I visited a supplier that builds feeder and pick-and-place axes for a large electronics manufacturer. It needs an AC servo motor of 100 W with a holding brake and an absolute encoder, 30,000 a year. Its customer reopens the supply terms every year, so the motor has to drop into the existing machines and run on the existing drives without changes.

**Machine side**
- 40 x 40 mm flange face and a 30 H7 recess, 3 mm deep.
- Two M4 threads on a 46 mm circle, at opposite corners. The screws go in from the motor's side.
- The coupling takes an 8 h6 shaft that ends 25 mm from the mounting face, with a 3 x 3 x 14 mm key and an M3 thread in its end.
- Motors stand side by side at 45 mm.
- Body length behind the mounting face up to 120 mm, height over the connectors up to 65 mm, mass up to 700 g.

**Duty**
- 0.32 N m at 3,000 rpm without pause, 0.95 N m peak, 5,000 rpm top speed.
- Shaft load 76 N sideways at mid-key, 39 N along the axis.
- Some axes are vertical. With the power off, the brake must hold the rated torque with no more than 1.5 degrees of play.

**Electrical**
- The drive gives 200 to 240 V three-phase, 1.2 A continuous and 3.6 A peak. The brake supply is 24 V, plus or minus 10%, 10 W.
- Position to 17 bits a turn, with turns counted while the machine is off. 5 V and RS-485; the backup battery sits in the outside cable.
- Two 6 mm cables, which must unplug at the motor.

**Surroundings**
- 40 °C, oil mist and wash-down, IP65.
- Most motors sit on an aluminium plate of about 250 x 250 x 6 mm. A few sit on small brackets, and the customer wants the full rating there too.

We build small electric motors. Our moulding tools cannot unscrew a threaded core, and joining wires is handwork at a few benches.

**Design reasoning**

**What the numbers ask for**

0.32 N m at 3,000 rpm (314 rad/s) is 100 W. The 76 N side load acts 18 mm in front of the mounting face. With bearings centred 4.4 and 88.6 mm behind that face, the rear one carries 76 x 22.4 / 84.2 = 20 N and the front one 96 N. Four cases size the motor: peak torque at 3.6 A, a hot brake released at 21.6 V, a cold brake holding 0.32 N m, and continuous load in 40 °C air.

**Order along the shaft**

From the front come seal, locating bearing, stator, brake, rear bearing and encoder. The brake could sit behind the rear bearing, which would shorten the bearing span. The encoder magnet would then hang some 30 mm beyond its support, and any shaft run-out would show as angle error. With the brake inside the span, the magnet's carrier sits directly on the rear bearing. The body comes to 108 mm.

**A square body that lets the screws past**

The mounting screws enter from behind, so two opposite corners are relieved from the flange to the rear face. A relief of 3.7 mm radius passes the 7 mm head of a low-head M4 and its key. This leaves 1.3 mm of wall beside the 36 mm stator bore. The other two corners stay full and take the M2.5 body screws. The power plug stands over a full corner, flush with the side, so nothing exceeds 40 mm in width.

An extruded body with a bolted flange would put a joint between pilot and stator. Flange, pilot and stator housing are therefore one A380 die casting. At 30,000 a year a die is justified, and it also forms the reliefs, the cored corners and the groove round the bearing boss. Bearing seat, stator seat and pilot are turned afterwards. The brake housing is a second A380 casting, located by a 3 mm spigot. The encoder cover is moulded in PBT-GF30.

**Twelve teeth, wound in the open**

The stator has twelve slots, the rotor ten poles. In a one-piece stator the slot mouths are only about 1 mm wide, and a winding needle would need its own lane in every slot. Twelve separate teeth are wound in the open instead, then locked by dovetails into a ring. Each takes 64 turns of 0.28 mm wire. Four coils in series give 4 x 1.35 = 5.4 ohm a phase.

I estimate 0.30 N m per ampere hot, and 0.28 at peak. With the drag of iron and seal, this puts rated torque at about 1.12 A and peak at 3.45 A. At 5,000 rpm the back-voltage is 0.30 x 524 / 1.73 = 91 V between lines, well under 200 V.

Each tooth is a pack of sixty 0.5 mm sheets. That is 720 sheets a stator, so a progressive die blanks them and pegs them together. A connection board joins the coils in star and replaces wire joints made by hand. Epoxy cast under vacuum buries end turns and board.

The ring is 0.025 mm larger than its seat. At 115 °C the housing opens by 95 x 21.8e-6 x 36 = 0.075 mm and drops over it. When ring and housing run 60 K above room temperature, the aluminium gives back about 0.021 mm of that fit, so retaining compound holds the ring as well. A tighter fit would load the 1.3 mm walls more.

**Rotor and shaft**

Ten NdFeB arcs, 2 mm thick, are glued to a laminated core and wrapped in glass tape. At 5,000 rpm each pulls outward with 0.002 kg x 0.009 m x 524² = 5 N. The running gap is (21 - 20.3) / 2 = 0.35 mm. Brass rings at both ends take the balancing cuts.

The shaft is C45. At the step behind the 8 mm end, bending is 76 N x 15 mm = 1,140 N mm, or 23 MPa, against a yield of 340 MPa or more.

The front bearing is a 6900 with both rings pressed, so it is ordered with C3 clearance. It sits between a shoulder and a circlip. The rear 696 floats, pushed forward by a wave spring: 11 N/mm x 1.8 mm = 20 N. An inward load of 39 N overcomes this spring, and the shaft then shifts by the front bearing's end play, about 0.1 mm.

**A brake that holds when the power goes**

A permanent-magnet brake could have less play, but its coil must cancel the magnet within a band of current. Between cold at 26.4 V and 120 °C at 21.6 V the current changes by 1.39 x 1.22 = 1.7 times. A spring-applied brake only needs enough current.

Six springs of 3.2 N/mm, pressed by 3.8 mm, give 73 N. On two faces at 10.2 mm mean radius, with friction of 0.35, they hold 2 x 0.35 x 73 x 0.0102 = 0.52 N m. The coil takes 24² / 79 = 7.3 W. At 120 °C and 21.6 V it has 1,550 x 21.6 / 110 = 304 ampere-turns. I estimate that this lifts the armature across 0.17 mm; the gap is set to 0.10, so 0.07 mm is left for tolerance and wear.

The friction disc floats on a square hub. Hub and disc give 0.8 degrees of play, armature and spacers 0.4. The cup is sintered steel, since its deep coil groove can be pressed. Armature and brake plate are blanked steel.

**Position sensing next to a brake**

An optical disc would want clean air beside a rubbing brake. A magnetic chip reading a 6 mm magnet does not. A 1 mm steel disc between brake and chip screens the brake's field. The encoder board has to give the angle to 17 bits and count turns on the cable's battery.

**Leads, plugs and sealing**

The power plug carries three phases, earth and the brake pair. Its earth pin is 0.8 mm longer, so it makes first. Brake and phases have separate pockets. The encoder plug has seven contacts. The two noses differ, so neither enters the other's hood.

Inside, a moulded guard keeps the slack of the brake leads off the turning hub. It also carries their two crimp splices, which bear more heat than a small nylon plug. The gland threads are M10 x 1 and cut after moulding, since our tools cannot unscrew a core. That leaves 1.1 mm of wall under the neck's thread, and 0.7 mm at its very end.

A lip seal runs on the shaft. The housing, cover and plug gaskets are squeezed by 20% against hard stops.

**Building it without pressing through the balls**

The motor is built on its shaft. The front bearing and stator go into the housing, and that group is pressed onto the shaft with a sleeve on the inner ring. The guard follows, the splices are crimped in the open, and the brake end slides over the hub with the brake released. From the guard onwards the shaft stands with its tip on an anvil, and the rear bearing is pressed on against it. Encoder, cover, seal, warning label and plugs come last. For service, two screws free the cover and two free each plug.

**Check against the brief**

- Flange, pilot, screw circle, shaft, key and end thread: met, as given, with a pilot of 29.99 x 2.5 mm. The shaft is 8 mm thick over its front 22 mm and 9 mm at the seal.
- Length: met, 108 of 120 mm. Height: met, 40 + 5.5 + 13.2 = 58.7 of 65 mm. Width: met, 40 mm at a pitch of 45.
- Mass: about 620 g by estimate; to be weighed.
- Rated and peak torque within 1.2 and 3.6 A: 1.12 and 3.45 A by estimate; to be tested. Above 3.6 A the stack must grow. Top speed: the voltage suffices; to be tested.
- Shaft loads: met, at 28 MPa with bending and peak torque together, or 84 MPa with a threefold notch factor, against some 200 MPa in fatigue, and 96 N on the front bearing, rated 2.7 kN, with the end play above.
- Holding torque: met by calculation, 0.52 N m against 0.32 at the lining's least friction. Play: 1.2 degrees at nominal sizes; with tolerances, to be worked out before release and tested, since the 0.3 degrees left are only 0.02 mm between hub and disc. Brake power: met, 8.8 of 10 W at 26.4 V and cold. Release when hot: to be tested.
- 17 bits, turn counting, 5 V and RS-485: magnet, board and leads are provided; the board's circuit is still to be designed and tested.
- Existing drives: open. The buyer must still tell us their encoder protocol and the pole count they expect.
- Unplugging and 6 mm cables: met, with two screws a plug and 5.8 mm grommets. The encoder cable must bend about 1 mm aside to pass the power hood.
- IP65: to be tested, with cables fitted. At each corner relief the recess of the housing gasket breaks through its rim over about 2 mm. It must shrink to under 38.6 mm across there, with a narrower gasket.
- Continuous load on the 250 mm plate: the housing reaches about 85 °C by estimate; to be tested. How much neighbours at 45 mm add to this must be worked out.
- Continuous load on small brackets: missed. The housing would reach 113 to 124 °C, and nitrile gaskets bear about 100 °C for good. Gaskets, grommets and shaft seal are therefore of fluoroelastomer, and both bearings are filled with high-temperature grease. Before release there, winding, encoder board and brake must be proved at that heat. Until then those axes need a larger plate or a lower continuous load, which the customer has yet to be asked about.
- Touch: bare metal at 85 °C or more burns skin quickly. A yellow hot-surface label is therefore glued on top of the housing, since the sides are hidden where motors stand in a row. The encoder cable passes 9 mm above it. The manual must repeat the warning, and motors within reach need a guard, still to be agreed with the buyer.

Other weak spots are the thin gland threads, the small wear reserve of the brake, and the leads, which stay handwork. The threads' tightening torque, and how many emergency stops the brake's reserve allows, must be settled before release.

design.py (build123d, millimetres) builds the pieces and their assembly, and ends with product, the parts list, where each made piece names the folder of its shop programs. Its other words: bodies: what moves as one, the first standing still; joins: how the copies of a body hold; joints: a tree, each at 0 in the pose drawn; after: joints that move first; stops: copies that meet at the end of a range; springs: their two ends; cables: drawn only; order: each copy with the way it comes from, and how far; show: about six seconds of the product at work; stands: false if it is held, hung or bolted down; mounted: what a wall, door or bench holds; part_of: the larger machine; in_place: wound, tied or threaded where it sits; yearly: how many are made in a year; spec: the ratings, loads, sizes and flows of such a product; drives: what moves each axis; tools: tool points with their payload. Part 1 of 3:

FILE: design.py
"""AC servo motor, 40 mm frame, 100 W, with holding brake and absolute magnetic encoder.

Housings and shaft are built along Z, rearward from the mounting face, with Y up.
Plugs are built upright on their undersides, with Y rearward.
"""
import math

from build123d import *


# Flange and body: 40 mm servo frame, pilot 30 h7, two M4 on a 46 mm circle
FRAME = 40
HALF = FRAME / 2
FLANGE_T = 5
FLANGE_CHAMFER = 0.5
CORNER_R = 2.5
REAR_CHAMFER = 1.7
PILOT_D, PILOT_H = 29.99, 2.5
MOUNT_R, MOUNT_HOLE = 23, 4.5
MOUNT_ANGLES = (45, 225)
RELIEF_R, RELIEF_FLARE, RELIEF_LIP = 3.7, 34, 1
HOUSING_END = 57
REAR_END = 89  # joint of brake housing and cover
BODY_END = 108
LEAD_IN = 0.3
CAST_STOCK = 0.5
PRESS = 0.02  # interference of rings and keys
PEG_PLAY = 0.15  # of a moulded peg in its hole
LABEL, LABEL_R, LABEL_T = dict(x=4, z=18), 8, 0.15  # hot-surface label on top of the housing, clear of the power cable

# Screws: pitch, tap drill and clearance hole
PITCH = {1.6: 0.35, 2: 0.4, 2.5: 0.45, 3: 0.5}
TAP_DRILL = {1.6: 1.25, 2: 1.6, 2.5: 2.05, 3: 2.5}
CLEAR = {1.6: 1.8, 2: 2.3, 2.5: 2.9}
CLOSE_HOLE = 2.2  # ISO 273 close fit, for M2
RUN_OUT = 2.5  # pitches of drilled hole under a blind thread
BODY_SCREW_R, CORNER_ANGLES = 23, (135, 315)  # in the two full corners
COVER_SCREWS = [(-10.7, 16.2), (10.7, -16.2)]
HEAD_BORE, HEAD_DEEP, BODY_TAP, COVER_TAP = 4.7, 6.6, 5.4, 6

# Front seal 9 x 18 x 3 and locating bearing 6900, with its DIN 472 groove
SEAL_D, SEAL_W = 18, 3
SEAL_Z = -PILOT_H
WEB_D, WEB_T, SHIELD_RELIEF_D = 16.5, 0.6, 19
FRONT_BEARING = (10, 22, 6)  # bore, outside, width
FRONT_BEARING_Z = 1.4
FRONT_SEAT_D = FRONT_BEARING[1] - PRESS / 2  # M7
CLIP_Z = FRONT_BEARING_Z + FRONT_BEARING[2]
CLIP_GROOVE_D, CLIP_GROOVE_W = 23, 1.1
BOSS_END = 9.3
CORING_R, CORING_W, CORING_FLOOR = 14.9, 3, 3.8  # groove round the bearing boss
FLUTE_AT, FLUTE_R, FLUTE_FLARE, FLUTE_DRAFT = 18.8, 2.2, 28, 1.2  # flutes that core the full corners from inside

# Stator: twelve dovetailed segments, cast in resin and shrink-bonded into the housing
TEETH = 12
STATOR_SEAT_D, STATOR_STOP_D, SHRINK_FIT = 36, 35, 0.025  # seat JS6; a light fit, which spares the thin walls at the reliefs
STATOR_D, STATOR_BORE = STATOR_SEAT_D + SHRINK_FIT, 21
STACK_Z, STACK = 13.2, 30
SHEET = 0.5
SHEETS = round(STACK / SHEET)
SHEET_CORNER = 0.25
LOCK_D, LOCK_H, TOOTH_LOCKS = 1, 0.25, [(12.3, 0), (14.3, 0)]  # half-sheared pegs that lock each sheet into the next
STACK_END = STACK_Z + STACK
STACK_MIDDLE = STACK_Z + STACK / 2
TOOTH_W, SHOE_W, SHOE_BACK, YOKE_FACE = 2.7, 4.5, 11.35, 15.5
TONGUE_AT, TONGUE_R, TONGUE_OUT, TONGUE_PLAY = 17, 0.5, 0.3, 0.01  # its centre lies beyond the joint, so that it locks
PEG_AT, PEG_HOLE, PEG_L = 16.3, 1, 1.4
CAP_H, CAP_FLOOR, CAP_EDGE, CAP_WALL, CAP_R, CAP_W = 3.2, 1.1, 0.3, 0.8, 17.3, 7
LINER_T, LINER_PLAY = 0.15, 0.02
LINER_L = STACK + 2 * (CAP_FLOOR - CAP_EDGE)  # it laps both insulators
COIL_GAP, COIL_WIRE, WRAP_H = 0.2, 0.28, 0.5
PIN_R, PIN_W, PIN_L, PIN_SUNK = 16.45, 0.5, 4.1, 2  # square wire
PIN_SEAT_D = 0.62  # the pin's corners cut into it
PIN_ANGLES = (-90 / TEETH, 90 / TEETH)
PIN_Z = STACK_END + CAP_H - PIN_SUNK
RING_BOARD_D, RING_BOARD_BORE, BOARD_T = 35, 21.6, 1.2
RING_BOARD_Z = STACK_END + CAP_H + WRAP_H
PIN_HOLE, PHASE_HOLE, PHASE_R = 0.95, 0.8, 12
PHASE_ANGLES = {"U": 116, "V": 154, "W": 135}
RESIN_BORE, RESIN_PLAY, RESIN_COVER, RESIN_EDGE, SLOT_MOUTH = 21.2, 0.1, 0.7, 0.4, 0.9
RESIN_Z, RESIN_END = BOSS_END + RESIN_PLAY, PIN_Z + PIN_L + RESIN_COVER

# Rotor: ten arc magnets on a laminated core
POLES = 10
CORE_D, CORE_BORE, RIB_W, RIB_H = 16, 10, 0.9, 0.5
MAGNET_T, MAGNET_ARC, GLUE, TAPE_T = 2, 29, 0.02, 0.15
CORE_LOCKS, CORE_LOCK_R = 5, 6.5
BALANCE_D, BALANCE_T, BALANCE_RECESS = 19, 2.5, (14.4, 0.35)  # the recess clears the last sheet's pegs

# Brake: spring-applied, 24 V
BRAKE_ANGLE = 130  # where its leads run
BRAKE_D, BRAKE_SEAT_D, BRAKE_ROOM_D, BRAKE_SEAT_Z = 31, 31.2, 32, 68
CUP_Z, CUP_L, CUP_BORE = 67, 18.5, 8.5
CUP_GROOVE, CUP_GROOVE_DEEP = (15.2, 22.6), 16
CUP_TAP, LEAD_SLOT_W, LEAD_SLOT_DEEP = 6, 3, 4.5
BRAKE_R = 13.4  # circle of springs and spacers
SPACER_ANGLES = (60, 180, 300)
SPRING_ANGLES = range(30, 360, 60)
SPRING_D, SPRING_WIRE, SPRING_COILS, SPRING_FREE = 2.8, 0.45, 10, 11.9
POCKET_D, POCKET_DEEP = 3, 8
BRAKE_GAP = 0.1
PLATE_D, ARMATURE_T, ARMATURE_BORE, NOTCH_W = 30.6, 2.4, 8.5, 4
DISC_D, DISC_T, LINING_BORE, DISC_RECESS = 22.4, 4, 18.4, 0.3
DISC_CORNER, DISC_LEAD_IN = 0.8, 0.4  # of its square hole
PLATE_T, PLATE_BORE = 1.4, 15.5
SPACER_D, SPACER_BORE, GUIDE_PLAY = 3.6, 2.1, 0.1  # the armature turns 0.4 degrees on them
SPACER_L = BRAKE_GAP + ARMATURE_T + DISC_T
HUB_Z, HUB_L, HUB_SQUARE, HUB_CORNER, HUB_BORE, HUB_LEAD_IN = 55.2, 9, 11, 1, 8, 0.5
HUB_PLAY, HUB_ANGLE = 0.06, 45  # the hub turns 0.8 degrees in the disc; a corner lies over the key
PUNCH_LAND = 0.2  # flat at the foot of a sintered chamfer
BRAKE_COIL_L, BRAKE_COIL_PLAY = 15.6, 0.1
ARMATURE_Z = CUP_Z - BRAKE_GAP - ARMATURE_T
DISC_Z = ARMATURE_Z - DISC_T
PLATE_Z = DISC_Z - PLATE_T
WALL_Z = CUP_Z + CUP_L

# Lead guard between stator and brake, and the brake's two splices on it
GUARD_BORE, GUARD_WALL, GUARD_FOOT_D, GUARD_SPIGOT, GUARD_END = 15.8, 0.8, 22.6, 1.5, PLATE_Z - 0.4
GUARD_ANGLE, GUARD_ARM, GUARD_SEAT_H = CORNER_ANGLES[1], (20.3, 3.4), 3  # its arm ends in the empty flute, which clocks it
SPLICE_D, SPLICE_BORE, SPLICE_L = 1.5, 0.6, 4  # parallel splice, as crimped
SPLICE_SLEEVE_D, SPLICE_SLEEVE_L, SPLICE_PLAY = 2.1, 10, 0.1  # the sleeve laps the insulation of both leads
SPLICE_RADII = [GUARD_BORE / 2 + GUARD_WALL + 0.3 + SPLICE_SLEEVE_D / 2 + k * (SPLICE_SLEEVE_D + SPLICE_PLAY) for k in range(2)]
SPLICE_Z = RESIN_END + GUARD_WALL + SPLICE_SLEEVE_D / 2

# Brake housing, with the floating bearing 696
SPIGOT_D, SPIGOT_L = 35.94, 3
JOINT_D, JOINT_LOBE_W, JOINT_SUNK = 38.9, 6.4, 0.4  # recess for the gasket
JOINT_GASKET_W, JOINT_GASKET_T, JOINT_PLAY = 1.1, 0.5, 0.15
REAR_FLUTE_END = REAR_END - HEAD_DEEP - 3
REAR_BEARING = (6, 15, 5)  # bore, outside, width
REAR_SEAT_D, REAR_BOSS_D, REAR_BOSS_H, LOBE_W = 15.01, 20, 4.5, 5.6
WAVE_D, WAVE_BORE, WAVE_T, WAVE_TURNS, WAVE_FREE, WAVE_GAP = 14.6, 12, 0.25, 4, 4.2, 2.4  # 11 N/mm: 15 to 22 N over the whole stack of tolerances
WAVE_H = WAVE_GAP + 0.3  # as drawn, pressing
SHIELD_Z = REAR_END + REAR_BOSS_H
REAR_BEARING_Z = SHIELD_Z - WAVE_GAP - REAR_BEARING[2]
WIRE_SLOT, WIRE_SLOT_L, WIRE_SLOT_W, WIRE_SLOT_Z = (4.8, 16.85), 4.5, 2.5, 78.5
SHEATH_Z, SHEATH_L, SHEATH_T = 79.5, 11, 0.2  # round the encoder leads in that slot

# Encoder and its cover
ENCODER_ANGLE = BRAKE_ANGLE + 30
POST_R, POST_D, POST_ANGLES = 12.8, 5, (90, 210, 330)
DOWEL_R, DOWEL_D, DOWEL_L, DOWEL_ANGLES = 9.5, 1.5, 2.5, (90, 330)
LOCATOR_R, LOCATOR_POST, LOCATOR_ANGLES = 13.2, 3.6, (30, 165)
ENCODER_D, SHIELD_T, SHIELD_BORE = 31, 1, 11
HOLDER_H, HOLDER_WALL, HOLDER_BORE = 6.5, 1.3, 12
HEADER_ANGLE, HEADER_MOUTH, BOARD_FLAT = 270, 11.8, 12.4
HEADER, HEADER_PLUG, HEADER_PITCH = (9, 4.2, 2.9), (8, 5, 2), 1  # Samtec Micro Mate, 7 ways
CARRIER_D, CARRIER_L, CARRIER_NECK, CARRIER_FLATS = 10, 7.7, (8, 1), (8, 2.6)
CARRIER_PILOT, CARRIER_STUD, STUD_RELIEF = (4, 2), 5.5, (2.3, 1.3)
SENSOR_MAGNET = (6, 2.5)
CARRIER_Z = REAR_BEARING_Z + REAR_BEARING[2]
HOLDER_Z = SHIELD_Z + SHIELD_T
ENCODER_Z = HOLDER_Z + HOLDER_H
COVER_WALL, COVER_LIP, COVER_REBATE, COVER_EDGE = 1.9, 0.6, 0.8, 0.6
COVER_BOSS_D, COVER_HEAD_BORE, COVER_SEAT, COVER_COLLAR, COVER_GASKET_T = 6.6, 4.8, 3, 4.2, 1
DRAFT = 0.7  # on the moulded cover and plugs

# Shaft: output end 8 h6 with a DIN 6885 keyway and an M3 end hole
SHAFT_TIP = -25
SHAFT_END = CARRIER_Z - 0.2
SHAFT_STEPS = [  # diameter, and where it ends
    (8, -3),
    (9, FRONT_BEARING_Z - 0.3),
    (FRONT_BEARING[0] + 0.005, CLIP_Z),  # k5
    (12.6, STACK_Z - BALANCE_T),
    (CORE_BORE + PRESS, STACK_END + BALANCE_T + 0.5),
    (9.5, HUB_Z),
    (HUB_BORE - 2 * GLUE, HUB_Z + HUB_L + 0.4),
    (7.5, REAR_BEARING_Z),
    (REAR_BEARING[0] + 0.005, SHAFT_END),  # k5
]
KEY_W, KEY_L, KEY_SUNK, KEY_CHAMFER = 3, 14, 1.8, 0.2
HUB_KEY_W, HUB_KEY_L, HUB_KEY_SUNK = 2, 8, 1.2
HUB_KEY_Z = HUB_Z + 0.6
TIP_TAP, TIP_SINK, END_TAP = 6, 4, 8.5

# Plugs: place on the motor (X, Z), seat above the body, base width, height, gland height, wing at foot and top
POWER = dict(x=-9.5, z=46, seat=1.8, wide=21, high=12.3, gland=6, wing=(10.4, 9.3))
SIGNAL = dict(x=2, z=75.8, seat=5.5, wide=22, high=13.2, gland=6.9, wing=(7.6, 7.4))
PLUG_DEEP, PLUG_BASE, PLUG_CORNER, PLUG_EDGE = 13, 2, 0.9, 0.5
WING_KNEE, WING_DEEP, SCALLOP_R = 5.8, 6.2, 2.2
WING_CORE_AT, WING_CORE, WING_CORE_H = 8.7, (1.4, 2.4), 6
PLUG_SCREW = (8.4, 4.5)
PLUG_SCREWS = [(-PLUG_SCREW[0], -PLUG_SCREW[1]), PLUG_SCREW]
PLUG_TAP, PAD_TAP, PAD_DRILL, EARTH_TAP = 3.1, 2.6, 3.2, 5.5
NECK_D, NECK_L, CABLE_BORE = 10, 6, 6.6
GLAND_PITCH, GLAND_RUN_OUT = 1, 1.5  # gland thread M10 x 1, on a wall of 1.1; it is cut, since no core of these moulds unscrews
NUT_D, NUT_L, NUT_WALL, NUT_OUT, NUT_CHAMFER = 12.4, 8.5, 1.3, 10.5, 0.6
NUT_TAP, NUT_MOUTH = NUT_L - NUT_WALL - GLAND_RUN_OUT, (10.2, 0.5)  # the mouth clears the run-out, so that the nut draws up one more turn
NUT_GROOVES, GROOVE_D, GROOVE_DEEP, NUT_LAND = 32, 0.8, 0.25, 8  # every eighth groove is left out
GROMMET_D, GROMMET_BORE, GROMMET_CONE = 8.9, 5.8, 0.4  # for 6 mm cable
GROMMET_L = NUT_OUT - NUT_WALL - NECK_L
HOOD_LEDGE, HOOD_WALL = 0.4, 1.4
PLUG_GASKET_T, GASKET_SUNK, GASKET_BEAD = 1, 0.8, 0.35
POWER["gasket"], SIGNAL["gasket"] = [(14.3, 11.6, 3.9), (12.1, 9.4, 2.8)], [(12.4, 11.4, 2.6), (10.5, 9.5, 1.65)]  # outside and inside: width, depth, radius
POWER["window"], SIGNAL["window"] = (9.6, 9.9, 1.6), (8.6, 8.6, 1.6)  # for the leads
SOCKET_SEAT, SOCKET_T = (12.1, 9.9, 2.8), 1.6  # of the power socket, in the pad
PEDESTAL_T, PEDESTAL_SPIGOT = 1, 1
SOCKET_SCREWS, SOCKET_TAP, SOCKET_HEAD_BORE, SOCKET_GRIP = [(-8.4, 0), (8.4, 0)], 3.6, 3.3, 2  # M1.6, under the hood
LEDGE_Y, LEDGE, POWER_FLOOR, SIGNAL_FLOOR = 17.8, (5.2, 4.2), 13.5, 16.4
EARTH_AT, TAG_D, TAG_W, TAG_T, TAG_L, TAG_EYE = (1.65, -2.85), 4, 2.2, 0.3, 3.6, 1
LOCK_WASHER = (2.2, 4, 0.35)  # bore, outside, height when drawn down

# Mating faces. A socket's nose shrouds its pins and enters the hood 1.7 before any of them meets the insert; a rib keys it, and neither nose fits the other hood.
# The brake has a pocket and a tongue of its own: 5 mm or more lie between it and the phases, in air and along the plastic, and 2.5 along the plastic between phases.
PLUG_WALL, MATE_PLAY, KEY_RIB_D = 0.8, 0.1, 1.4
NOSE_H, NOSE_FLOOR, LIP = 5.6, 2.2, 0.4
INSERT_Z = NOSE_H + MATE_PLAY
TONGUE_L = NOSE_H - NOSE_FLOOR
PARTITION_L, PARTITION_H, PARTITION_Y = 5.2, 3.6, 0.3  # between the solder cups of brake and phases; the brake's cores pass in front of it
CONTACT_D, CONTACT_TIP, EARTH_LEAD = 0.8, 2.4, 0.8  # the earth pin makes first and breaks last
BARREL_D, BARREL_L, BARREL_BORE, BARREL_SEAT = 1.2, 2, 0.7, 1.28  # crimp barrel, and the hole that it is potted in
CONTACT_FOOT = NOSE_FLOOR - LIP - BARREL_L
SLEEVE_D, SLEEVE_L, SLEEVE_MOUTH = 1.3, 5, 1
CONTACT_GROOVE = (0.1, 0.6)  # deep and long: the moulding keys into it
POWER_PITCH, OUTER_COLUMN, SIGNAL_PITCH = 3.3, 3.6, 2.1
ROW, MIDDLE_COLUMN = POWER_PITCH / 2, POWER_PITCH - OUTER_COLUMN
PARTITION_X, PHASES_X = (MIDDLE_COLUMN + OUTER_COLUMN) / 2, (MIDDLE_COLUMN - OUTER_COLUMN) / 2
POWER["contacts"] = {"U": (-OUTER_COLUMN, -ROW), "W": (MIDDLE_COLUMN, -ROW), "V": (MIDDLE_COLUMN, ROW),
                     "B+": (OUTER_COLUMN, -ROW), "B-": (OUTER_COLUMN, ROW), "PE": (-OUTER_COLUMN, ROW)}
SIGNAL["contacts"] = {"BAT-": (0, 0), **{name: (SIGNAL_PITCH * math.cos(k * math.pi / 3), SIGNAL_PITCH * math.sin(k * math.pi / 3))
                                         for k, name in enumerate(("D-", "D+", "0V", "5V", "BAT+", "FG"))}}
POWER["nose"], SIGNAL["nose"] = (11.9, 8, 2.35), (9, 9, 1.6)
POWER["key"], SIGNAL["key"] = PARTITION_X, -2.8  # along the nose's rear side
POWER["pockets"], SIGNAL["pockets"] = {PHASES_X: (6.4, 6.4, 1.5), OUTER_COLUMN: (3.1, 6.4, 1.5)}, {0: (7.4, 7.4, 3.4)}  # by their x
POWER_LEAD, BRAKE_LEAD, SIGNAL_LEAD, LEAD_BEND = 0.9, 0.8, 0.6, 3  # diameters of the inside leads, and their bend radius in diameters

UP = (Align.CENTER, Align.CENTER, Align.MIN)
DOWN = (Align.CENTER, Align.CENTER, Align.MAX)
OUTWARD = (Align.MIN, Align.CENTER)


def polar(radius, angle):
    return radius * math.cos(math.radians(angle)), radius * math.sin(math.radians(angle))


def around(radius, angles, z=0, turn=0):
    """Places on a circle, each with its X pointing outward."""
    return [Location((*polar(radius, a + turn), z), (0, 0, a + turn)) for a in angles]


def lathe_section(points):
    """Half a section through the axis, from (radius, z) corners."""
    with BuildSketch(Plane.XZ) as half:
        Polygon(*points, align=None)
    return half.sketch


def tube_section(bore, outside, length, inner=0.0, outer=0.0):
    """Half a section of a ring, with chamfers inside and outside."""
    a, b = bore / 2, outside / 2
    points = [(a, inner), (a + inner, 0), (b - outer, 0), (b, outer), (b, length - outer), (b - outer, length), (a + inner, length), (a, length - inner)]
    return lathe_section(list(dict.fromkeys(points)))


def rounded(sizes, grow=0.0):
    """A rectangle from (width, depth, corner radius), grown all round."""
    wide, deep, radius = sizes
    with BuildSketch() as outline:
        RectangleRounded(wide + 2 * grow, deep + 2 * grow, radius + grow)
    return outline.sketch


def tapped_hole(size, deep):
    """A blind thread under the current places, with its drilled run-out."""
    Cylinder(size / 2, deep, align=DOWN, mode=Mode.SUBTRACT)
    Cylinder(TAP_DRILL[size] / 2, deep + RUN_OUT * PITCH[size], align=DOWN, mode=Mode.SUBTRACT)


def drafted(plan, height, angle=DRAFT):
    """A plan raised from z = 0, with its walls leaning in for the mould."""
    with BuildPart() as prism:
        extrude(plan, amount=height, dir=(0, 0, 1))
        draft([f for f in prism.faces() if abs(f.normal_at().Z) < 0.5], Plane.XY, angle)
    return prism.part


def plug_plane(plug, height):
    """A plug's own axes on the housings, at a height above the shaft."""
    return Plane((plug["x"], height, plug["z"]), x_dir=(-1, 0, 0), z_dir=(0, 1, 0))


def body_outline(chamfered, inset=0.0):
    """The square section with its two relieved corners."""
    with BuildSketch() as outline:
        Rectangle(FRAME - 2 * inset, FRAME - 2 * inset)
        if chamfered:
            chamfer(outline.vertices(), REAR_CHAMFER - inset * (2 - math.sqrt(2)))
        else:
            fillet(outline.vertices(), CORNER_R)
        apex = MOUNT_R - (RELIEF_R + inset) / math.sin(math.radians(RELIEF_FLARE))
        with BuildSketch(mode=Mode.PRIVATE) as relief:
            Polygon((0, 0), polar(HALF, -RELIEF_FLARE), polar(HALF, RELIEF_FLARE), align=None)
            fillet(relief.vertices().sort_by(Axis.X)[0], RELIEF_R + inset)
        with Locations(*around(apex, MOUNT_ANGLES)):
            add(relief.sketch, mode=Mode.SUBTRACT)
        if inset < RELIEF_LIP:
            lips = [v for v in outline.vertices() if max(abs(v.X), abs(v.Y)) > HALF - inset - 0.01 and (chamfered or v.X * v.Y > 0)]
            fillet(lips, RELIEF_LIP - inset / 2)
    return outline.sketch


# ---------------------------------------------------------------- housings
def housing_blank(front=0.0, rear=0.0, pad=0.0):
    """Flange, body and plug pad, with stock on the faces that are machined."""
    with BuildPart() as blank:
        with BuildSketch(Plane.XY.offset(-front)):
            RectangleRounded(FRAME, FRAME, CORNER_R)
        extrude(amount=FLANGE_T + front)
        extrude(Plane.XY.offset(FLANGE_T) * body_outline(False), amount=HOUSING_END + rear - FLANGE_T, dir=(0, 0, 1))
        with BuildSketch(plug_plane(POWER, HALF - CORNER_R)):
            RectangleRounded(POWER["wide"], PLUG_DEEP, PLUG_CORNER)
        extrude(amount=CORNER_R + POWER["seat"] + pad)
    return blank.part


def coring_section():
    """The cast groove that lightens the front wall round the bearing boss."""
    lean = (STACK_Z - CORING_FLOOR) * math.tan(math.radians(3))
    a, b = CORING_R - CORING_W / 2, CORING_R + CORING_W / 2
    with BuildSketch(Plane.XZ) as groove:
        Polygon((a + lean, CORING_FLOOR), (b - lean, CORING_FLOOR), (b, STACK_Z), (a, STACK_Z), align=None)
        fillet(groove.vertices().group_by(Axis.Y)[0], 0.9)
    return groove.sketch


def corner_flutes(mouth, floor):
    """Two cast flutes beside the bore, drafted from their mouth to their floor."""
    with BuildSketch() as flute:
        apex, reach = FLUTE_AT + FLUTE_R / math.sin(math.radians(FLUTE_FLARE)), 10
        Polygon((apex, 0), *[(apex - reach, side * reach * math.tan(math.radians(FLUTE_FLARE))) for side in (1, -1)], align=None)
        fillet(flute.vertices().sort_by(Axis.X)[-1], FLUTE_R)
        with Locations((CORING_R - CORING_W / 2, 0)):
            Rectangle(FRAME, FRAME, align=OUTWARD, mode=Mode.INTERSECT)
    with BuildPart() as flutes:
        with Locations(*[Location((0, 0, mouth), (0 if floor > mouth else 180, 0, a if floor > mouth else -a)) for a in CORNER_ANGLES]):
            add(drafted(flute.sketch, abs(floor - mouth), FLUTE_DRAFT))
    return flutes.part


def housing_bore():
    """(radius, z) from the rear mouth to the pilot's face."""
    seat, bearing, web = STATOR_SEAT_D / 2, FRONT_SEAT_D / 2, SEAL_Z + SEAL_W
    return [
        (seat + 0.4, HOUSING_END), (seat, HOUSING_END - 0.8), (seat, STACK_Z), (STATOR_STOP_D / 2, STACK_Z), (STATOR_STOP_D / 2, BOSS_END),
        (bearing + LEAD_IN, BOSS_END), (bearing, BOSS_END - LEAD_IN), (bearing, FRONT_BEARING_Z), (SHIELD_RELIEF_D / 2, FRONT_BEARING_Z),
        (SHIELD_RELIEF_D / 2, web + WEB_T), (WEB_D / 2, web + WEB_T), (WEB_D / 2, web), (SEAL_D / 2, web),
        (SEAL_D / 2, SEAL_Z + LEAD_IN), (SEAL_D / 2 + 0.15, SEAL_Z),
    ]


def power_way():
    """The deep part of the lead window; it leaves a ledge for the earth screw."""
    wide, deep, radius = POWER["window"]
    with BuildSketch() as way:
        add(rounded(POWER["window"]))
        with Locations((wide / 2, -deep / 2)):
            Rectangle(*LEDGE, align=(Align.MAX, Align.MIN), mode=Mode.SUBTRACT)
        fillet([v for v in way.vertices() if math.isclose(v.X, wide / 2 - LEDGE[0]) or math.isclose(v.Y, LEDGE[1] - deep / 2)], radius - 0.1)
    return way.sketch


def joint_outline(inset=0.0):
    """The gasket's recess, with a lobe round each body screw; outside it the housings meet metal to metal."""
    with BuildSketch() as outline:
        Circle(JOINT_D / 2 - inset)
        SlotCenterToCenter(2 * BODY_SCREW_R, JOINT_LOBE_W - 2 * inset, rotation=CORNER_ANGLES[0])
        fillet([v for v in outline.vertices() if math.hypot(v.X, v.Y) < JOINT_D / 2 + 0.01], 2 + inset)
    return outline.sketch


def make_housing():
    top = HALF + POWER["seat"]
    with BuildPart() as housing:
        add(housing_blank())
        chamfer(housing.faces().sort_by(Axis.Z)[0].edges(), FLANGE_CHAMFER)
        Cylinder(PILOT_D / 2, PILOT_H, align=DOWN)
        chamfer(housing.faces().sort_by(Axis.Z)[0].edges(), LEAD_IN)
        revolve(lathe_section([(0, HOUSING_END), *housing_bore(), (0, SEAL_Z)]), Axis.Z, mode=Mode.SUBTRACT)
        revolve(coring_section(), Axis.Z, mode=Mode.SUBTRACT)
        add(corner_flutes(HOUSING_END + CAST_STOCK, CORING_FLOOR + 1), mode=Mode.SUBTRACT)
        with Locations((0, 0, CLIP_Z)):
            Cylinder(CLIP_GROOVE_D / 2, CLIP_GROOVE_W, align=UP, mode=Mode.SUBTRACT)
        with Locations(*[Location((*polar(MOUNT_R, a), 0), (180, 0, 0)) for a in MOUNT_ANGLES]):
            CounterSinkHole(MOUNT_HOLE / 2, MOUNT_HOLE / 2 + LEAD_IN, FLANGE_T, 90)
        with Locations(*around(BODY_SCREW_R, CORNER_ANGLES, HOUSING_END)):
            tapped_hole(2.5, BODY_TAP)
        extrude(Plane.XY.offset(HOUSING_END) * joint_outline(), amount=JOINT_SUNK, dir=(0, 0, -1), mode=Mode.SUBTRACT)
        with BuildSketch(plug_plane(POWER, top)):  # seat of the socket
            RectangleRounded(*SOCKET_SEAT)
        extrude(amount=-SOCKET_T, mode=Mode.SUBTRACT)
        with BuildSketch(plug_plane(POWER, top)):  # lead window
            RectangleRounded(*POWER["window"])
        extrude(amount=LEDGE_Y - top, mode=Mode.SUBTRACT)
        extrude(plug_plane(POWER, LEDGE_Y) * power_way(), amount=LEDGE_Y - POWER_FLOOR, dir=(0, -1, 0), mode=Mode.SUBTRACT)
        with Locations(plug_plane(POWER, top)), Locations(*PLUG_SCREWS):  # M2, blind, since they lie outside the gasket
            Cylinder(1, PAD_TAP, align=DOWN, mode=Mode.SUBTRACT)
            Cylinder(TAP_DRILL[2] / 2, PAD_DRILL, align=DOWN, mode=Mode.SUBTRACT)
        with Locations(plug_plane(POWER, LEDGE_Y)), Locations(EARTH_AT):
            Cylinder(1, EARTH_TAP, align=DOWN, mode=Mode.SUBTRACT)  # M2 through
    return housing.part


def rear_blank(front=0.0, boss=0.0):
    """Body and three-lobed bearing boss, with stock on the faces that are machined."""
    with BuildPart() as blank:
        extrude(Plane.XY.offset(HOUSING_END - front) * body_outline(True), amount=REAR_END - HOUSING_END + front, dir=(0, 0, 1))
        with BuildSketch(Plane.XY.offset(REAR_END)) as lobes:
            Circle(REAR_BOSS_D / 2)
            with Locations(*around(POST_R / 2, POST_ANGLES, turn=ENCODER_ANGLE)):
                SlotCenterToCenter(POST_R, LOBE_W)
            fillet([v for v in lobes.vertices() if math.hypot(v.X, v.Y) < REAR_BOSS_D / 2 + 0.01], 1.5)
        extrude(amount=REAR_BOSS_H + boss, taper=4)
    return blank.part


def rear_bore():
    """(radius, z) from the spigot's mouth to the bearing boss's face."""
    mouth, room, seat, bearing = HOUSING_END - SPIGOT_L, BRAKE_ROOM_D / 2, BRAKE_SEAT_D / 2, REAR_SEAT_D / 2
    return [
        (room + LEAD_IN, mouth), (room, mouth + LEAD_IN), (room, BRAKE_SEAT_Z - 1), (seat, BRAKE_SEAT_Z), (seat, WALL_Z),
        (bearing + LEAD_IN, WALL_Z), (bearing, WALL_Z + LEAD_IN), (bearing, SHIELD_Z - LEAD_IN), (bearing + LEAD_IN, SHIELD_Z),
    ]


def make_brake_housing():
    mouth = HOUSING_END - SPIGOT_L
    with BuildPart() as rear:
        add(rear_blank())
        with Locations((0, 0, mouth)):
            Cylinder(SPIGOT_D / 2, SPIGOT_L, align=UP)
        chamfer(rear.faces().sort_by(Axis.Z)[0].edges(), LEAD_IN)
        revolve(lathe_section([(0, mouth), *rear_bore(), (0, SHIELD_Z)]), Axis.Z, mode=Mode.SUBTRACT)
        add(corner_flutes(mouth - CAST_STOCK, REAR_FLUTE_END), mode=Mode.SUBTRACT)
        with Locations(*around(BODY_SCREW_R, CORNER_ANGLES, REAR_END)):
            CounterBoreHole(CLEAR[2.5] / 2, HEAD_BORE / 2, HEAD_DEEP, REAR_END - HOUSING_END)
        with Locations(*[(x, y, REAR_END) for x, y in COVER_SCREWS]):
            tapped_hole(2.5, COVER_TAP)
        with Locations(*around(BRAKE_R, SPACER_ANGLES, REAR_END, BRAKE_ANGLE)):
            Cylinder(CLEAR[2] / 2, REAR_END - WALL_Z, align=DOWN, mode=Mode.SUBTRACT)
        with Locations(*around(POST_R, POST_ANGLES, SHIELD_Z, ENCODER_ANGLE)):
            Cylinder(1, SHIELD_Z - WALL_Z, align=DOWN, mode=Mode.SUBTRACT)  # M2 through
        with Locations(*around(DOWEL_R, DOWEL_ANGLES, SHIELD_Z, ENCODER_ANGLE)):
            Cylinder(DOWEL_D / 2, DOWEL_L, align=DOWN, mode=Mode.SUBTRACT)
        with BuildSketch(plug_plane(SIGNAL, HALF)):  # lead window
            RectangleRounded(*SIGNAL["window"])
        extrude(amount=SIGNAL_FLOOR - HALF, mode=Mode.SUBTRACT)
        with BuildSketch(Plane.XY.offset(REAR_END)), Locations(WIRE_SLOT):  # way to the encoder
            SlotOverall(WIRE_SLOT_L, WIRE_SLOT_W)
        extrude(amount=WIRE_SLOT_Z - REAR_END, mode=Mode.SUBTRACT)
        with Locations(plug_plane(SIGNAL, HALF)), Locations(*PLUG_SCREWS):
            tapped_hole(2, PLUG_TAP)
        with Locations(plug_plane(SIGNAL, HALF)), Locations(*SOCKET_SCREWS):
            tapped_hole(1.6, SOCKET_TAP)
    return rear.part


def make_joint_gasket():
    with BuildPart() as gasket:
        with BuildSketch():
            add(joint_outline(JOINT_PLAY))
            Circle(JOINT_D / 2 - JOINT_PLAY - JOINT_GASKET_W, mode=Mode.SUBTRACT)
            with Locations(*around(BODY_SCREW_R, CORNER_ANGLES)):
                Circle(CLEAR[2.5] / 2, mode=Mode.SUBTRACT)
        extrude(amount=JOINT_GASKET_T, dir=(0, 0, 1))
    return gasket.part


def cover_room():
    """Inside of the cover, round the two screw bosses."""
    with BuildSketch() as room:
        add(body_outline(True, COVER_WALL))
        with Locations(*COVER_SCREWS):
            Circle(COVER_BOSS_D / 2, mode=Mode.SUBTRACT)
        with Locations(*[(x, math.copysign(HALF, y)) for x, y in COVER_SCREWS]):
            Rectangle(COVER_BOSS_D, 2 * (HALF - abs(COVER_SCREWS[0][1])), mode=Mode.SUBTRACT)
    return room.sketch


def make_encoder_cover():
    length = BODY_END - REAR_END
    with BuildPart() as cover:
        add(drafted(body_outline(True), length))
        fillet(cover.faces().sort_by(Axis.Z)[-1].edges(), COVER_EDGE)
        add(drafted(cover_room(), length - COVER_WALL), mode=Mode.SUBTRACT)
        extrude(body_outline(True, COVER_LIP), amount=COVER_REBATE, dir=(0, 0, 1), mode=Mode.SUBTRACT)  # gasket rebate
        with Locations(*COVER_SCREWS):
            Cylinder(COVER_COLLAR / 2, COVER_SEAT, align=UP)  # bears on the housing, through the gasket
            Cylinder(CLEAR[2.5] / 2, COVER_SEAT, align=UP, mode=Mode.SUBTRACT)
        with BuildSketch(Plane.XY.offset(COVER_SEAT)), Locations(*COVER_SCREWS):
            Circle(COVER_HEAD_BORE / 2)
        extrude(amount=length, taper=-DRAFT, mode=Mode.SUBTRACT)
    return cover.part


def make_cover_gasket():
    with BuildPart() as gasket:
        with BuildSketch():
            add(body_outline(True, COVER_LIP + 0.1))
            add(cover_room(), mode=Mode.SUBTRACT)
            with Locations(*COVER_SCREWS):
                Circle(COVER_COLLAR / 2, mode=Mode.SUBTRACT)
        extrude(amount=COVER_GASKET_T, dir=(0, 0, 1))
    return gasket.part


# ---------------------------------------------------------------- stator
def locked_sheet(flat, locks):
    """A lamination with its half-sheared pegs: each stands in the pit of the next sheet."""
    with BuildPart() as lamination:
        extrude(flat, amount=SHEET, dir=(0, 0, 1))
        with Locations(*locks):
            Cylinder(LOCK_D / 2, LOCK_H, align=UP, mode=Mode.SUBTRACT)
        with Locations((0, 0, SHEET)), Locations(*locks):
            Cylinder(LOCK_D / 2, LOCK_H, align=UP)
    return lamination.part


def stator_flat():
    """One tooth with its piece of yoke: the flanks butt, and a keyhole dovetail holds them together."""
    side = 180 / TEETH
    with BuildSketch() as flat:
        Polygon((0, 0), polar(FRAME, -side), polar(FRAME, side), align=None)
        Circle(STATOR_D / 2, mode=Mode.INTERSECT)
        Rectangle(2 * YOKE_FACE, FRAME, mode=Mode.SUBTRACT)
        Rectangle(YOKE_FACE, TOOTH_W, align=OUTWARD)
        Rectangle(SHOE_BACK, SHOE_W, align=OUTWARD)
        Circle(STATOR_BORE / 2, mode=Mode.SUBTRACT)
        fillet(flat.vertices(), SHEET_CORNER)
        with Locations(*around(TONGUE_AT, [side])), Locations((0, TONGUE_OUT)):
            Circle(TONGUE_R)
        with Locations(*around(TONGUE_AT, [-side])), Locations((0, TONGUE_OUT)):
            Circle(TONGUE_R + TONGUE_PLAY, mode=Mode.SUBTRACT)
        with Locations((PEG_AT, 0)):
            Circle(PEG_HOLE / 2, mode=Mode.SUBTRACT)
    return flat.sketch


def make_stator_lamination():
    return locked_sheet(stator_flat(), TOOTH_LOCKS)


def make_tooth_insulator():
    with BuildPart() as cap:
        with BuildSketch(Plane.YZ.offset(SHOE_BACK)) as saddle:
            Rectangle(TOOTH_W, CAP_FLOOR, align=(Align.CENTER, Align.MIN))
            fillet(saddle.vertices().group_by(Axis.Y)[-1], CAP_EDGE)
        extrude(amount=YOKE_FACE - SHOE_BACK)
        with BuildSketch():  # the two cheeks
            with Locations((YOKE_FACE, 0)):
                Rectangle(CAP_R, CAP_W, align=OUTWARD)
            Circle(CAP_R, mode=Mode.INTERSECT)
            with Locations((SHOE_BACK - CAP_WALL, 0)):
                Rectangle(CAP_WALL, SHOE_W, align=OUTWARD)
        extrude(amount=CAP_H)
        with Locations((PEG_AT, 0)):
            Cylinder((PEG_HOLE - PEG_PLAY) / 2, PEG_L, align=DOWN)
        with Locations(*TOOTH_LOCKS):  # room for the last sheet's pegs
            Cylinder((LOCK_D + PEG_PLAY) / 2, LOCK_H + 0.05, align=UP, mode=Mode.SUBTRACT)
        with Locations(*around(PIN_R, PIN_ANGLES, CAP_H)):
            Cylinder(PIN_SEAT_D / 2, PIN_SUNK, align=DOWN, mode=Mode.SUBTRACT)
    return cap.part


def slot_middle(x):
    """How far the slot's middle lies from the tooth's, at x along the tooth."""
    return x * math.tan(math.pi / TEETH)


def make_slot_liner():  # its long leg is folded over the wound coil, and parts it from the next phase
    back = YOKE_FACE - SHOE_BACK
    outer = lambda x: slot_middle(SHOE_BACK + x) - TOOTH_W / 2 - LINER_PLAY
    inner = lambda x: outer(x) - LINER_T / math.cos(math.pi / TEETH)
    leg = inner(0) - LINER_PLAY
    with BuildPart() as liner:
        with BuildSketch() as wrap:
            Polygon((0, 0), (back, 0), (back, outer(back)), (0, outer(0)), (0, inner(0)), (back - LINER_T, inner(back - LINER_T)),
                    (back - LINER_T, LINER_T), (LINER_T, LINER_T), (LINER_T, leg), (0, leg), align=None)
            fillet(wrap.vertices().group_by(Axis.Y)[0], 2 * LINER_T)
            fillet([v for v in wrap.vertices() if math.isclose(v.Y, LINER_T)], LINER_T)
        extrude(amount=LINER_L / 2, both=True)
    return liner.part


def winding(start, end):
    """A coil's outside between two places along its tooth, with its two ends wrapped round the pins."""
    core, tall = TOOTH_W / 2 + LINER_T + LINER_PLAY, STACK / 2 + CAP_FLOOR
    rise, tail = YOKE_FACE - 1, STACK / 2 + CAP_H + WRAP_H / 2
    with BuildPart() as turns:
        for x in (start, end):
            build = slot_middle(x) - COIL_GAP - core
            with BuildSketch(Plane.YZ.offset(x)):
                RectangleRounded(2 * (core + build), 2 * (tall + 0.9 * build), build + CAP_EDGE)
        loft()
        for angle in PIN_ANGLES:
            x, y = polar(PIN_R, angle)
            with BuildLine() as lead:
                FilletPolyline((rise, y, tall), (rise, y, tail), (x - PIN_W / 2 - COIL_WIRE / 2, y, tail), radius=COIL_WIRE)
            with BuildSketch(Plane.XY.offset(tall)), Locations((rise, y)):
                Circle(COIL_WIRE / 2)
            sweep(path=lead.line)
        with Locations(*around(PIN_R, PIN_ANGLES, tail)):
            Cylinder(PIN_W / math.sqrt(2) + COIL_WIRE, WRAP_H)
    return turns.part


def make_coil():  # 64 turns round one tooth
    lined = LINER_T + LINER_PLAY
    with BuildPart() as coil:
        add(winding(SHOE_BACK + lined, YOKE_FACE - lined))
        with BuildSketch(Plane.YZ):
            RectangleRounded(TOOTH_W + 2 * lined, STACK + 2 * CAP_FLOOR, CAP_EDGE)
        extrude(amount=HALF, mode=Mode.SUBTRACT)
        with Locations(*around(PIN_R, PIN_ANGLES, STACK / 2 + CAP_H)):
            Box(PIN_W, PIN_W, WRAP_H, align=UP, mode=Mode.SUBTRACT)
    return coil.part


def make_stator_resin():
    """Epoxy, cast under vacuum: it buries end turns, liner ends, pins and board, and makes the twelve teeth one ring."""
    bore, front, rear = RESIN_BORE / 2, STATOR_STOP_D / 2 - RESIN_PLAY, STATOR_SEAT_D / 2 - RESIN_PLAY
    with BuildPart() as resin:
        revolve(lathe_section([(bore, RESIN_Z), (front - RESIN_EDGE, RESIN_Z), (front, RESIN_Z + RESIN_EDGE), (front, STACK_Z), (bore, STACK_Z)]), Axis.Z)
        revolve(lathe_section([(bore, STACK_END), (rear, STACK_END), (rear, RESIN_END - RESIN_EDGE), (rear - RESIN_EDGE, RESIN_END),
                               (bore + LEAD_IN, RESIN_END), (bore, RESIN_END - LEAD_IN)]), Axis.Z)
        with BuildSketch(Plane.XY.offset(STACK_Z)), PolarLocations(bore + RESIN_PLAY, TEETH, 180 / TEETH):
            Rectangle(SHOE_BACK - bore, SLOT_MOUTH, align=OUTWARD)
        extrude(amount=STACK)
        with BuildSketch(Plane.XY.offset(STACK_MIDDLE)):  # it also fills the chinks between wire, liner and steel, which are left empty here
            RegularPolygon(YOKE_FACE, TEETH, major_radius=False, rotation=180 / TEETH)
            RegularPolygon(SHOE_BACK, TEETH, major_radius=False, rotation=180 / TEETH, mode=Mode.SUBTRACT)
        extrude(amount=LINER_L / 2, both=True, mode=Mode.SUBTRACT)
        with PolarLocations(0, TEETH):
            with Locations((0, 0, STACK_END), Location((0, 0, STACK_Z), (180, 0, 0))):
                add(make_tooth_insulator(), mode=Mode.SUBTRACT)
            with Locations((0, 0, STACK_MIDDLE)):
                add(winding(SHOE_BACK, YOKE_FACE), mode=Mode.SUBTRACT)
            with Locations(*around(PIN_R, PIN_ANGLES, PIN_Z)):
                Cylinder(PIN_HOLE / 2, PIN_L, align=UP, mode=Mode.SUBTRACT)
        with Locations((0, 0, RING_BOARD_Z)):
            add(revolve(tube_section(RING_BOARD_BORE, RING_BOARD_D, BOARD_T), Axis.Z, mode=Mode.PRIVATE), mode=Mode.SUBTRACT)
        with Locations(*around(PHASE_R, PHASE_ANGLES.values(), RESIN_END)):
            Cylinder(POWER_LEAD / 2, RESIN_END - RING_BOARD_Z - BOARD_T, align=DOWN, mode=Mode.SUBTRACT)
    return resin.part


def make_coil_pin():
    with BuildPart() as pin:
        Box(PIN_W, PIN_W, PIN_L, align=UP)
    return pin.part


def make_connection_board():
    with BuildPart() as board:
        with BuildSketch():
            Circle(RING_BOARD_D / 2)
            Circle(RING_BOARD_BORE / 2, mode=Mode.SUBTRACT)
            with PolarLocations(PIN_R, 2 * TEETH, PIN_ANGLES[0]):
                Circle(PIN_HOLE / 2, mode=Mode.SUBTRACT)
            with Locations(*around(PHASE_R, PHASE_ANGLES.values())):
                Circle(PHASE_HOLE / 2, mode=Mode.SUBTRACT)
        extrude(amount=BOARD_T)
    return board.part

def make_lead_guard():
    """A tube that keeps the leads and their slack off shaft and hub; z = 0 lies on the stator, and its arm carries the brake's splices."""
    long, spigot, seat = GUARD_END - RESIN_END, RESIN_BORE / 2 - PEG_PLAY / 2, SPLICE_RADII[-1] + SPLICE_SLEEVE_D / 2 + SPLICE_PLAY
    bore, lean = GUARD_BORE / 2, long * math.tan(math.radians(DRAFT))
    with BuildPart() as guard:
        revolve(lathe_section([
            (bore + 2 * lean, 0), (spigot - GUARD_WALL, 0), (spigot - GUARD_WALL, -GUARD_SPIGOT), (spigot - LEAD_IN, -GUARD_SPIGOT), (spigot, LEAD_IN - GUARD_SPIGOT), (spigot, 0),
            (GUARD_FOOT_D / 2, 0), (GUARD_FOOT_D / 2, GUARD_WALL), (bore + GUARD_WALL + 2 * lean, GUARD_WALL), (bore + GUARD_WALL, long), (bore, long)]), Axis.Z)
        with BuildSketch(), Locations((spigot - GUARD_WALL, 0)):
            SlotOverall(GUARD_ARM[0] - spigot + GUARD_WALL, GUARD_ARM[1], align=OUTWARD)
        extrude(amount=GUARD_WALL)
        with Locations((seat, 0, GUARD_WALL)):
            Box(GUARD_WALL, GUARD_ARM[1], GUARD_SEAT_H, align=(Align.MIN, Align.CENTER, Align.MIN))
    return guard.part


# ---------------------------------------------------------------- rotor
def shaft_outline(stock=None):
    """(radius, z) from tip to rear end, with a lead-in on every seat; stock: what each step keeps for grinding."""
    radii = [0, *(d / 2 + (stock or {}).get(k, 0) for k, (d, _) in enumerate(SHAFT_STEPS)), 0]
    ends = [SHAFT_TIP, *(end for _, end in SHAFT_STEPS)]
    points = []
    for z, before, after in zip(ends, radii, radii[1:]):
        rise = abs(after - before)
        lead = rise if rise < 2 * LEAD_IN else LEAD_IN  # a low step is all lead-in
        step = [(min(before, after), z), (max(before, after) - lead, z), (max(before, after), z + math.copysign(lead, after - before))]
        step = step[1:] if lead == rise or not min(before, after) else step
        points += step if after > before else reversed(step)
    return points


def make_shaft():
    with BuildPart() as shaft:
        revolve(lathe_section([(0, SHAFT_TIP), *shaft_outline(), (0, SHAFT_END)]), Axis.Z)
        with BuildSketch(Plane.XZ.offset(KEY_SUNK - SHAFT_STEPS[0][0] / 2)), Locations((0, SHAFT_TIP)):
            SlotOverall(2 * KEY_L, KEY_W - PRESS, rotation=90)  # P9
        extrude(amount=-KEY_W, mode=Mode.SUBTRACT)
        with BuildSketch(Plane.XZ.offset(HUB_KEY_SUNK - HUB_BORE / 2)), Locations((0, HUB_KEY_Z + HUB_KEY_L / 2)):
            SlotOverall(HUB_KEY_L, HUB_KEY_W - PRESS, rotation=90)
        extrude(amount=-HUB_KEY_W, mode=Mode.SUBTRACT)
        with Locations(Location((0, 0, SHAFT_TIP), (180, 0, 0))):
            tapped_hole(3, TIP_TAP)
            Cone(0, TIP_SINK / 2, TIP_SINK / 2, align=DOWN, mode=Mode.SUBTRACT)
        with Locations((0, 0, SHAFT_END)):  # seat of the magnet carrier
            tapped_hole(3, END_TAP)
            Cylinder(CARRIER_PILOT[0] / 2, CARRIER_PILOT[1] + 0.3, align=DOWN, mode=Mode.SUBTRACT)
            Cone(0, CARRIER_PILOT[0] / 2 + LEAD_IN, CARRIER_PILOT[0] / 2 + LEAD_IN, align=DOWN, mode=Mode.SUBTRACT)
    return shaft.part


def rotor_flat():
    with BuildSketch() as flat:
        Circle(CORE_D / 2)
        with PolarLocations(CORE_D / 2, POLES, 180 / POLES):  # ribs that space the magnets
            RectangleRounded(2 * RIB_H, RIB_W, SHEET_CORNER)
        Circle(CORE_BORE / 2, mode=Mode.SUBTRACT)
    return flat.sketch


def core_locks():
    return [polar(CORE_LOCK_R, 360 * k / CORE_LOCKS) for k in range(CORE_LOCKS)]


def make_rotor_lamination():  # its pegs keep the ribs of all sheets in line
    return locked_sheet(rotor_flat(), core_locks())


def make_magnet():
    with BuildPart() as magnet:
        with BuildSketch():
            Polygon((0, 0), polar(HALF, -MAGNET_ARC / 2), polar(HALF, MAGNET_ARC / 2), align=None)
            Circle(CORE_D / 2 + MAGNET_T, mode=Mode.INTERSECT)
            Circle(CORE_D / 2 + GLUE, mode=Mode.SUBTRACT)
        extrude(amount=STACK)
    return magnet.part


def make_magnet_wrap():
    inside = CORE_D + 2 * (MAGNET_T + GLUE)
    with BuildPart() as wrap:
        revolve(tube_section(inside, CORE_D + 2 * (MAGNET_T + TAPE_T), STACK), Axis.Z)
    return wrap.part


def make_balance_ring():
    recess_d, deep = BALANCE_RECESS
    with BuildPart() as ring:
        revolve(tube_section(CORE_BORE, BALANCE_D, BALANCE_T, LEAD_IN, LEAD_IN), Axis.Z)
        with Locations((0, 0, BALANCE_T)):
            Cylinder(recess_d / 2, deep, align=DOWN, mode=Mode.SUBTRACT)
        chamfer([e for e in ring.edges().filter_by(GeomType.CIRCLE) if e.radius < CORE_BORE / 2 + 0.01 and e.arc_center.Z > BALANCE_T / 2], LEAD_IN)
    return ring.part


# ---------------------------------------------------------------- brake
def cup_blank(face=0.0):
    """The sintered field cup, with stock on its pole faces."""
    with BuildPart() as cup:
        rim, edge = BRAKE_D / 2, CUP_L - LEAD_IN
        revolve(lathe_section([(0, -face), (rim, -face), (rim, edge), (rim - PUNCH_LAND, edge), (rim - PUNCH_LAND - LEAD_IN, CUP_L), (0, CUP_L)]), Axis.Z)
        with BuildSketch(Plane.XY.offset(-face)):
            Circle(CUP_GROOVE[1] / 2)
            Circle(CUP_GROOVE[0] / 2, mode=Mode.SUBTRACT)
        extrude(amount=CUP_GROOVE_DEEP + face, mode=Mode.SUBTRACT)
        Hole(CUP_BORE / 2)
    return cup.part


def make_brake_cup():
    with BuildPart() as cup:
        add(cup_blank())
        with Locations(*around(BRAKE_R, SPRING_ANGLES)):
            Cylinder(POCKET_D / 2, POCKET_DEEP, align=UP, mode=Mode.SUBTRACT)
        with Locations(*around(BRAKE_R, SPACER_ANGLES)):  # M2 from both ends
            Cylinder(TAP_DRILL[2] / 2, CUP_L, align=UP, mode=Mode.SUBTRACT)
            Cylinder(1, CUP_TAP, align=UP, mode=Mode.SUBTRACT)
            with Locations((0, 0, CUP_L)):
                Cylinder(1, CUP_TAP, align=DOWN, mode=Mode.SUBTRACT)
        with Locations((BRAKE_R, 0)):  # way out for the coil's leads
            Box(2 * NOTCH_W, LEAD_SLOT_W, LEAD_SLOT_DEEP, align=UP, mode=Mode.SUBTRACT)
    return cup.part


def make_brake_coil():  # self-bonding wire, taped; without a bobbin it fills the cup's groove
    with BuildPart() as coil:
        revolve(tube_section(CUP_GROOVE[0] + 2 * BRAKE_COIL_PLAY, CUP_GROOVE[1] - 2 * BRAKE_COIL_PLAY, BRAKE_COIL_L, LEAD_IN, LEAD_IN), Axis.Z)
    return coil.part


def notched_disc(bore, guides=()):
    """A brake plate's outline: wide notches pass the leads, and close ones slide on the spacers."""
    with BuildSketch() as disc:
        Circle(PLATE_D / 2)
        with Locations(*around(BRAKE_R + NOTCH_W / 2, range(0, 360, 120))):
            SlotCenterToCenter(NOTCH_W, NOTCH_W, mode=Mode.SUBTRACT)
        if guides:
            with Locations(*around(BRAKE_R + NOTCH_W / 2 - GUIDE_PLAY, guides)):
                SlotCenterToCenter(NOTCH_W, SPACER_D + GUIDE_PLAY, mode=Mode.SUBTRACT)
        fillet([v for v in disc.vertices() if math.hypot(v.X, v.Y) > PLATE_D / 2 - 0.01], 1.25)
        Circle(bore / 2, mode=Mode.SUBTRACT)
    return disc.sketch


def make_armature():
    with BuildPart() as armature:
        extrude(notched_disc(ARMATURE_BORE, SPACER_ANGLES), amount=ARMATURE_T, dir=(0, 0, 1))
    return armature.part


def make_brake_plate():
    with BuildPart() as plate:
        extrude(notched_disc(PLATE_BORE), amount=PLATE_T, dir=(0, 0, 1))
        with Locations(*around(BRAKE_R, SPACER_ANGLES)):
            Hole(CLOSE_HOLE / 2)
    return plate.part


def make_friction_disc(stock=0.0):  # friction compound of coefficient 0.35 or more
    square = (HUB_SQUARE + HUB_PLAY, HUB_SQUARE + HUB_PLAY, DISC_CORNER)
    with BuildPart() as disc:
        with BuildSketch(Plane.XY.offset(DISC_T + stock)):
            Circle(DISC_D / 2)
        extrude(amount=-DISC_T - 2 * stock, taper=DRAFT)
        with Locations((0, 0, 0), (0, 0, DISC_T)):  # only the outer ring rubs
            Cylinder(LINING_BORE / 2, 2 * DISC_RECESS, mode=Mode.SUBTRACT)
        extrude(rounded(square, -stock / 2), amount=DISC_T, dir=(0, 0, 1), mode=Mode.SUBTRACT)
        chamfer(disc.faces().filter_by(Plane.XY).sort_by(Axis.Z)[1].inner_wires()[0].edges(), DISC_LEAD_IN + stock / 2)  # catches the hub
    return disc.part


def hub_outline(inset=0.0):
    with BuildSketch() as square:
        RectangleRounded(HUB_SQUARE - 2 * inset, HUB_SQUARE - 2 * inset, HUB_CORNER - inset, rotation=HUB_ANGLE)
    return square.sketch


def hub_hole(bore):
    """Bore and DIN 6885 keyway."""
    with BuildSketch() as hole:
        Circle(bore / 2)
        RectangleRounded(HUB_KEY_W + 0.02, HUB_BORE / 2 + 1, 0.15, align=(Align.CENTER, Align.MIN))
    return hole.sketch


def make_brake_hub(bore=HUB_BORE):
    with BuildPart() as hub:
        extrude(Plane.XY.offset(HUB_LEAD_IN) * hub_outline(), amount=HUB_L - 2 * HUB_LEAD_IN)
        extrude(Plane.XY.offset(HUB_L - HUB_LEAD_IN) * hub_outline(PUNCH_LAND), amount=HUB_LEAD_IN, taper=45)
        mirror(about=Plane.XY.offset(HUB_L / 2))
        extrude(hub_hole(bore), amount=HUB_L, dir=(0, 0, 1), mode=Mode.SUBTRACT)
    return hub.part


def make_brake_spacer():
    with BuildPart() as spacer:
        revolve(tube_section(SPACER_BORE, SPACER_D, SPACER_L), Axis.Z)
    return spacer.part


def make_brake_spring():
    with BuildPart() as spring:
        revolve(tube_section(SPRING_D - 2 * SPRING_WIRE, SPRING_D, POCKET_DEEP + BRAKE_GAP), Axis.Z)
    return spring.part


# ---------------------------------------------------------------- encoder
def carrier_outline():
    """(radius, z) from the stud's tip to the magnet's face."""
    pilot, tip = CARRIER_PILOT[0] / 2 - GLUE / 2, -CARRIER_PILOT[1] - CARRIER_STUD
    neck, rim = CARRIER_NECK[0] / 2, CARRIER_D / 2
    return [
        (1.5 - LEAD_IN, tip), (1.5, tip + LEAD_IN), (1.5, -CARRIER_PILOT[1]), (pilot - LEAD_IN, -CARRIER_PILOT[1]), (pilot, LEAD_IN - CARRIER_PILOT[1]),
        (pilot, 0), (neck, 0), (neck, CARRIER_NECK[1]), (rim - LEAD_IN, CARRIER_NECK[1]), (rim, CARRIER_NECK[1] + LEAD_IN), (rim, CARRIER_L - LEAD_IN), (rim - LEAD_IN, CARRIER_L),
    ]


def make_magnet_carrier():
    outline = carrier_outline()
    with BuildPart() as carrier:
        revolve(lathe_section([(0, outline[0][1]), *outline, (0, CARRIER_L)]), Axis.Z)
        with BuildSketch(Plane.XY.offset(-CARRIER_PILOT[1])):  # thread relief
            Circle(2)
            Circle(STUD_RELIEF[0] / 2, mode=Mode.SUBTRACT)
        extrude(amount=-STUD_RELIEF[1], mode=Mode.SUBTRACT)
        with Locations((0, 0, CARRIER_L)):
            Cylinder(SENSOR_MAGNET[0] / 2 + 0.025, SENSOR_MAGNET[1], align=DOWN, mode=Mode.SUBTRACT)
            with GridLocations(CARRIER_FLATS[0] + CARRIER_D, 0, 2, 1):  # spanner flats
                Box(CARRIER_D, CARRIER_D, CARRIER_FLATS[1], align=DOWN, mode=Mode.SUBTRACT)
    return carrier.part


def make_shield():
    with BuildPart() as shield:
        with BuildSketch():
            Circle(ENCODER_D / 2)
            Circle(SHIELD_BORE / 2, mode=Mode.SUBTRACT)
            with Locations(*around(POST_R, POST_ANGLES)):
                Circle(CLEAR[2] / 2, mode=Mode.SUBTRACT)
            with Locations(*around(DOWEL_R, DOWEL_ANGLES)):
                Circle(DOWEL_D / 2 + 0.1, mode=Mode.SUBTRACT)
        extrude(amount=SHIELD_T)
    return shield.part


def make_board_holder():
    with BuildPart() as holder:
        with BuildSketch():
            Circle(ENCODER_D / 2 + 0.3)
        extrude(amount=HOLDER_H, taper=1)
        with BuildSketch(Plane.XY.offset(HOLDER_WALL)) as room:
            Circle(ENCODER_D / 2 - HOLDER_WALL)
            with Locations(*around(POST_R + POST_D / 2, POST_ANGLES)):
                SlotCenterToCenter(POST_D, POST_D, mode=Mode.SUBTRACT)
            with Locations(*around(LOCATOR_R + LOCATOR_POST / 2, LOCATOR_ANGLES)):
                SlotCenterToCenter(LOCATOR_POST, LOCATOR_POST - 1, mode=Mode.SUBTRACT)
            fillet([v for v in room.vertices() if math.hypot(v.X, v.Y) > ENCODER_D / 2 - HOLDER_WALL - 0.01], 0.5)
        extrude(amount=HOLDER_H, taper=-1, mode=Mode.SUBTRACT)
        Hole(HOLDER_BORE / 2)
        with BuildSketch(), Locations(*around(POST_R, POST_ANGLES)):
            Circle(CLEAR[2] / 2)
        extrude(amount=HOLDER_H, taper=-DRAFT, mode=Mode.SUBTRACT)
        with Locations(*around(DOWEL_R, DOWEL_ANGLES)):
            Cylinder((DOWEL_D - PEG_PLAY) / 2, DOWEL_L, align=DOWN)
        with Locations(*around(LOCATOR_R, LOCATOR_ANGLES, HOLDER_H)):
            Cylinder((DOWEL_D - PEG_PLAY) / 2, BOARD_T + 0.3, align=UP)
    return holder.part


def make_encoder_board():
    with BuildPart() as board:
        with BuildSketch():
            Circle(ENCODER_D / 2)
            with Locations(*around(BOARD_FLAT, [HEADER_ANGLE])):
                Rectangle(ENCODER_D, ENCODER_D, align=OUTWARD, mode=Mode.SUBTRACT)
            with Locations(*around(POST_R, POST_ANGLES)):
                Circle(CLOSE_HOLE / 2, mode=Mode.SUBTRACT)
            with Locations(*around(LOCATOR_R, LOCATOR_ANGLES)):
                Circle(DOWEL_D / 2, mode=Mode.SUBTRACT)
        extrude(amount=BOARD_T)
    return board.part


# ---------------------------------------------------------------- plugs
def hood_plan(plug):
    """The hood seen from above: a block with two wings between four screw scallops."""
    x, y = PLUG_SCREW
    with BuildSketch() as plan:
        Rectangle(2 * plug["wing"][0], PLUG_DEEP - 0.1)
        with BuildSketch(mode=Mode.PRIVATE) as scallop:
            with Locations(PLUG_SCREW):
                Circle(SCALLOP_R)
            with Locations((x - SCALLOP_R, y), (x, WING_DEEP / 2)):
                Rectangle(PLUG_DEEP, PLUG_DEEP, align=(Align.MIN, Align.MIN))
            mirror(about=Plane.XZ)
            mirror(about=Plane.YZ)
        add(scallop.sketch, mode=Mode.SUBTRACT)
        fillet([v for v in plan.vertices() if abs(v.Y) > PLUG_DEEP / 2 - 0.1], PLUG_CORNER)
    return plan.sketch


def gland_plane(plug, out):
    """Square to the gland's axis, so far before the hood's front."""
    return Plane((0, -PLUG_DEEP / 2 - out, plug["gland"]), x_dir=(1, 0, 0), z_dir=(0, -1, 0))
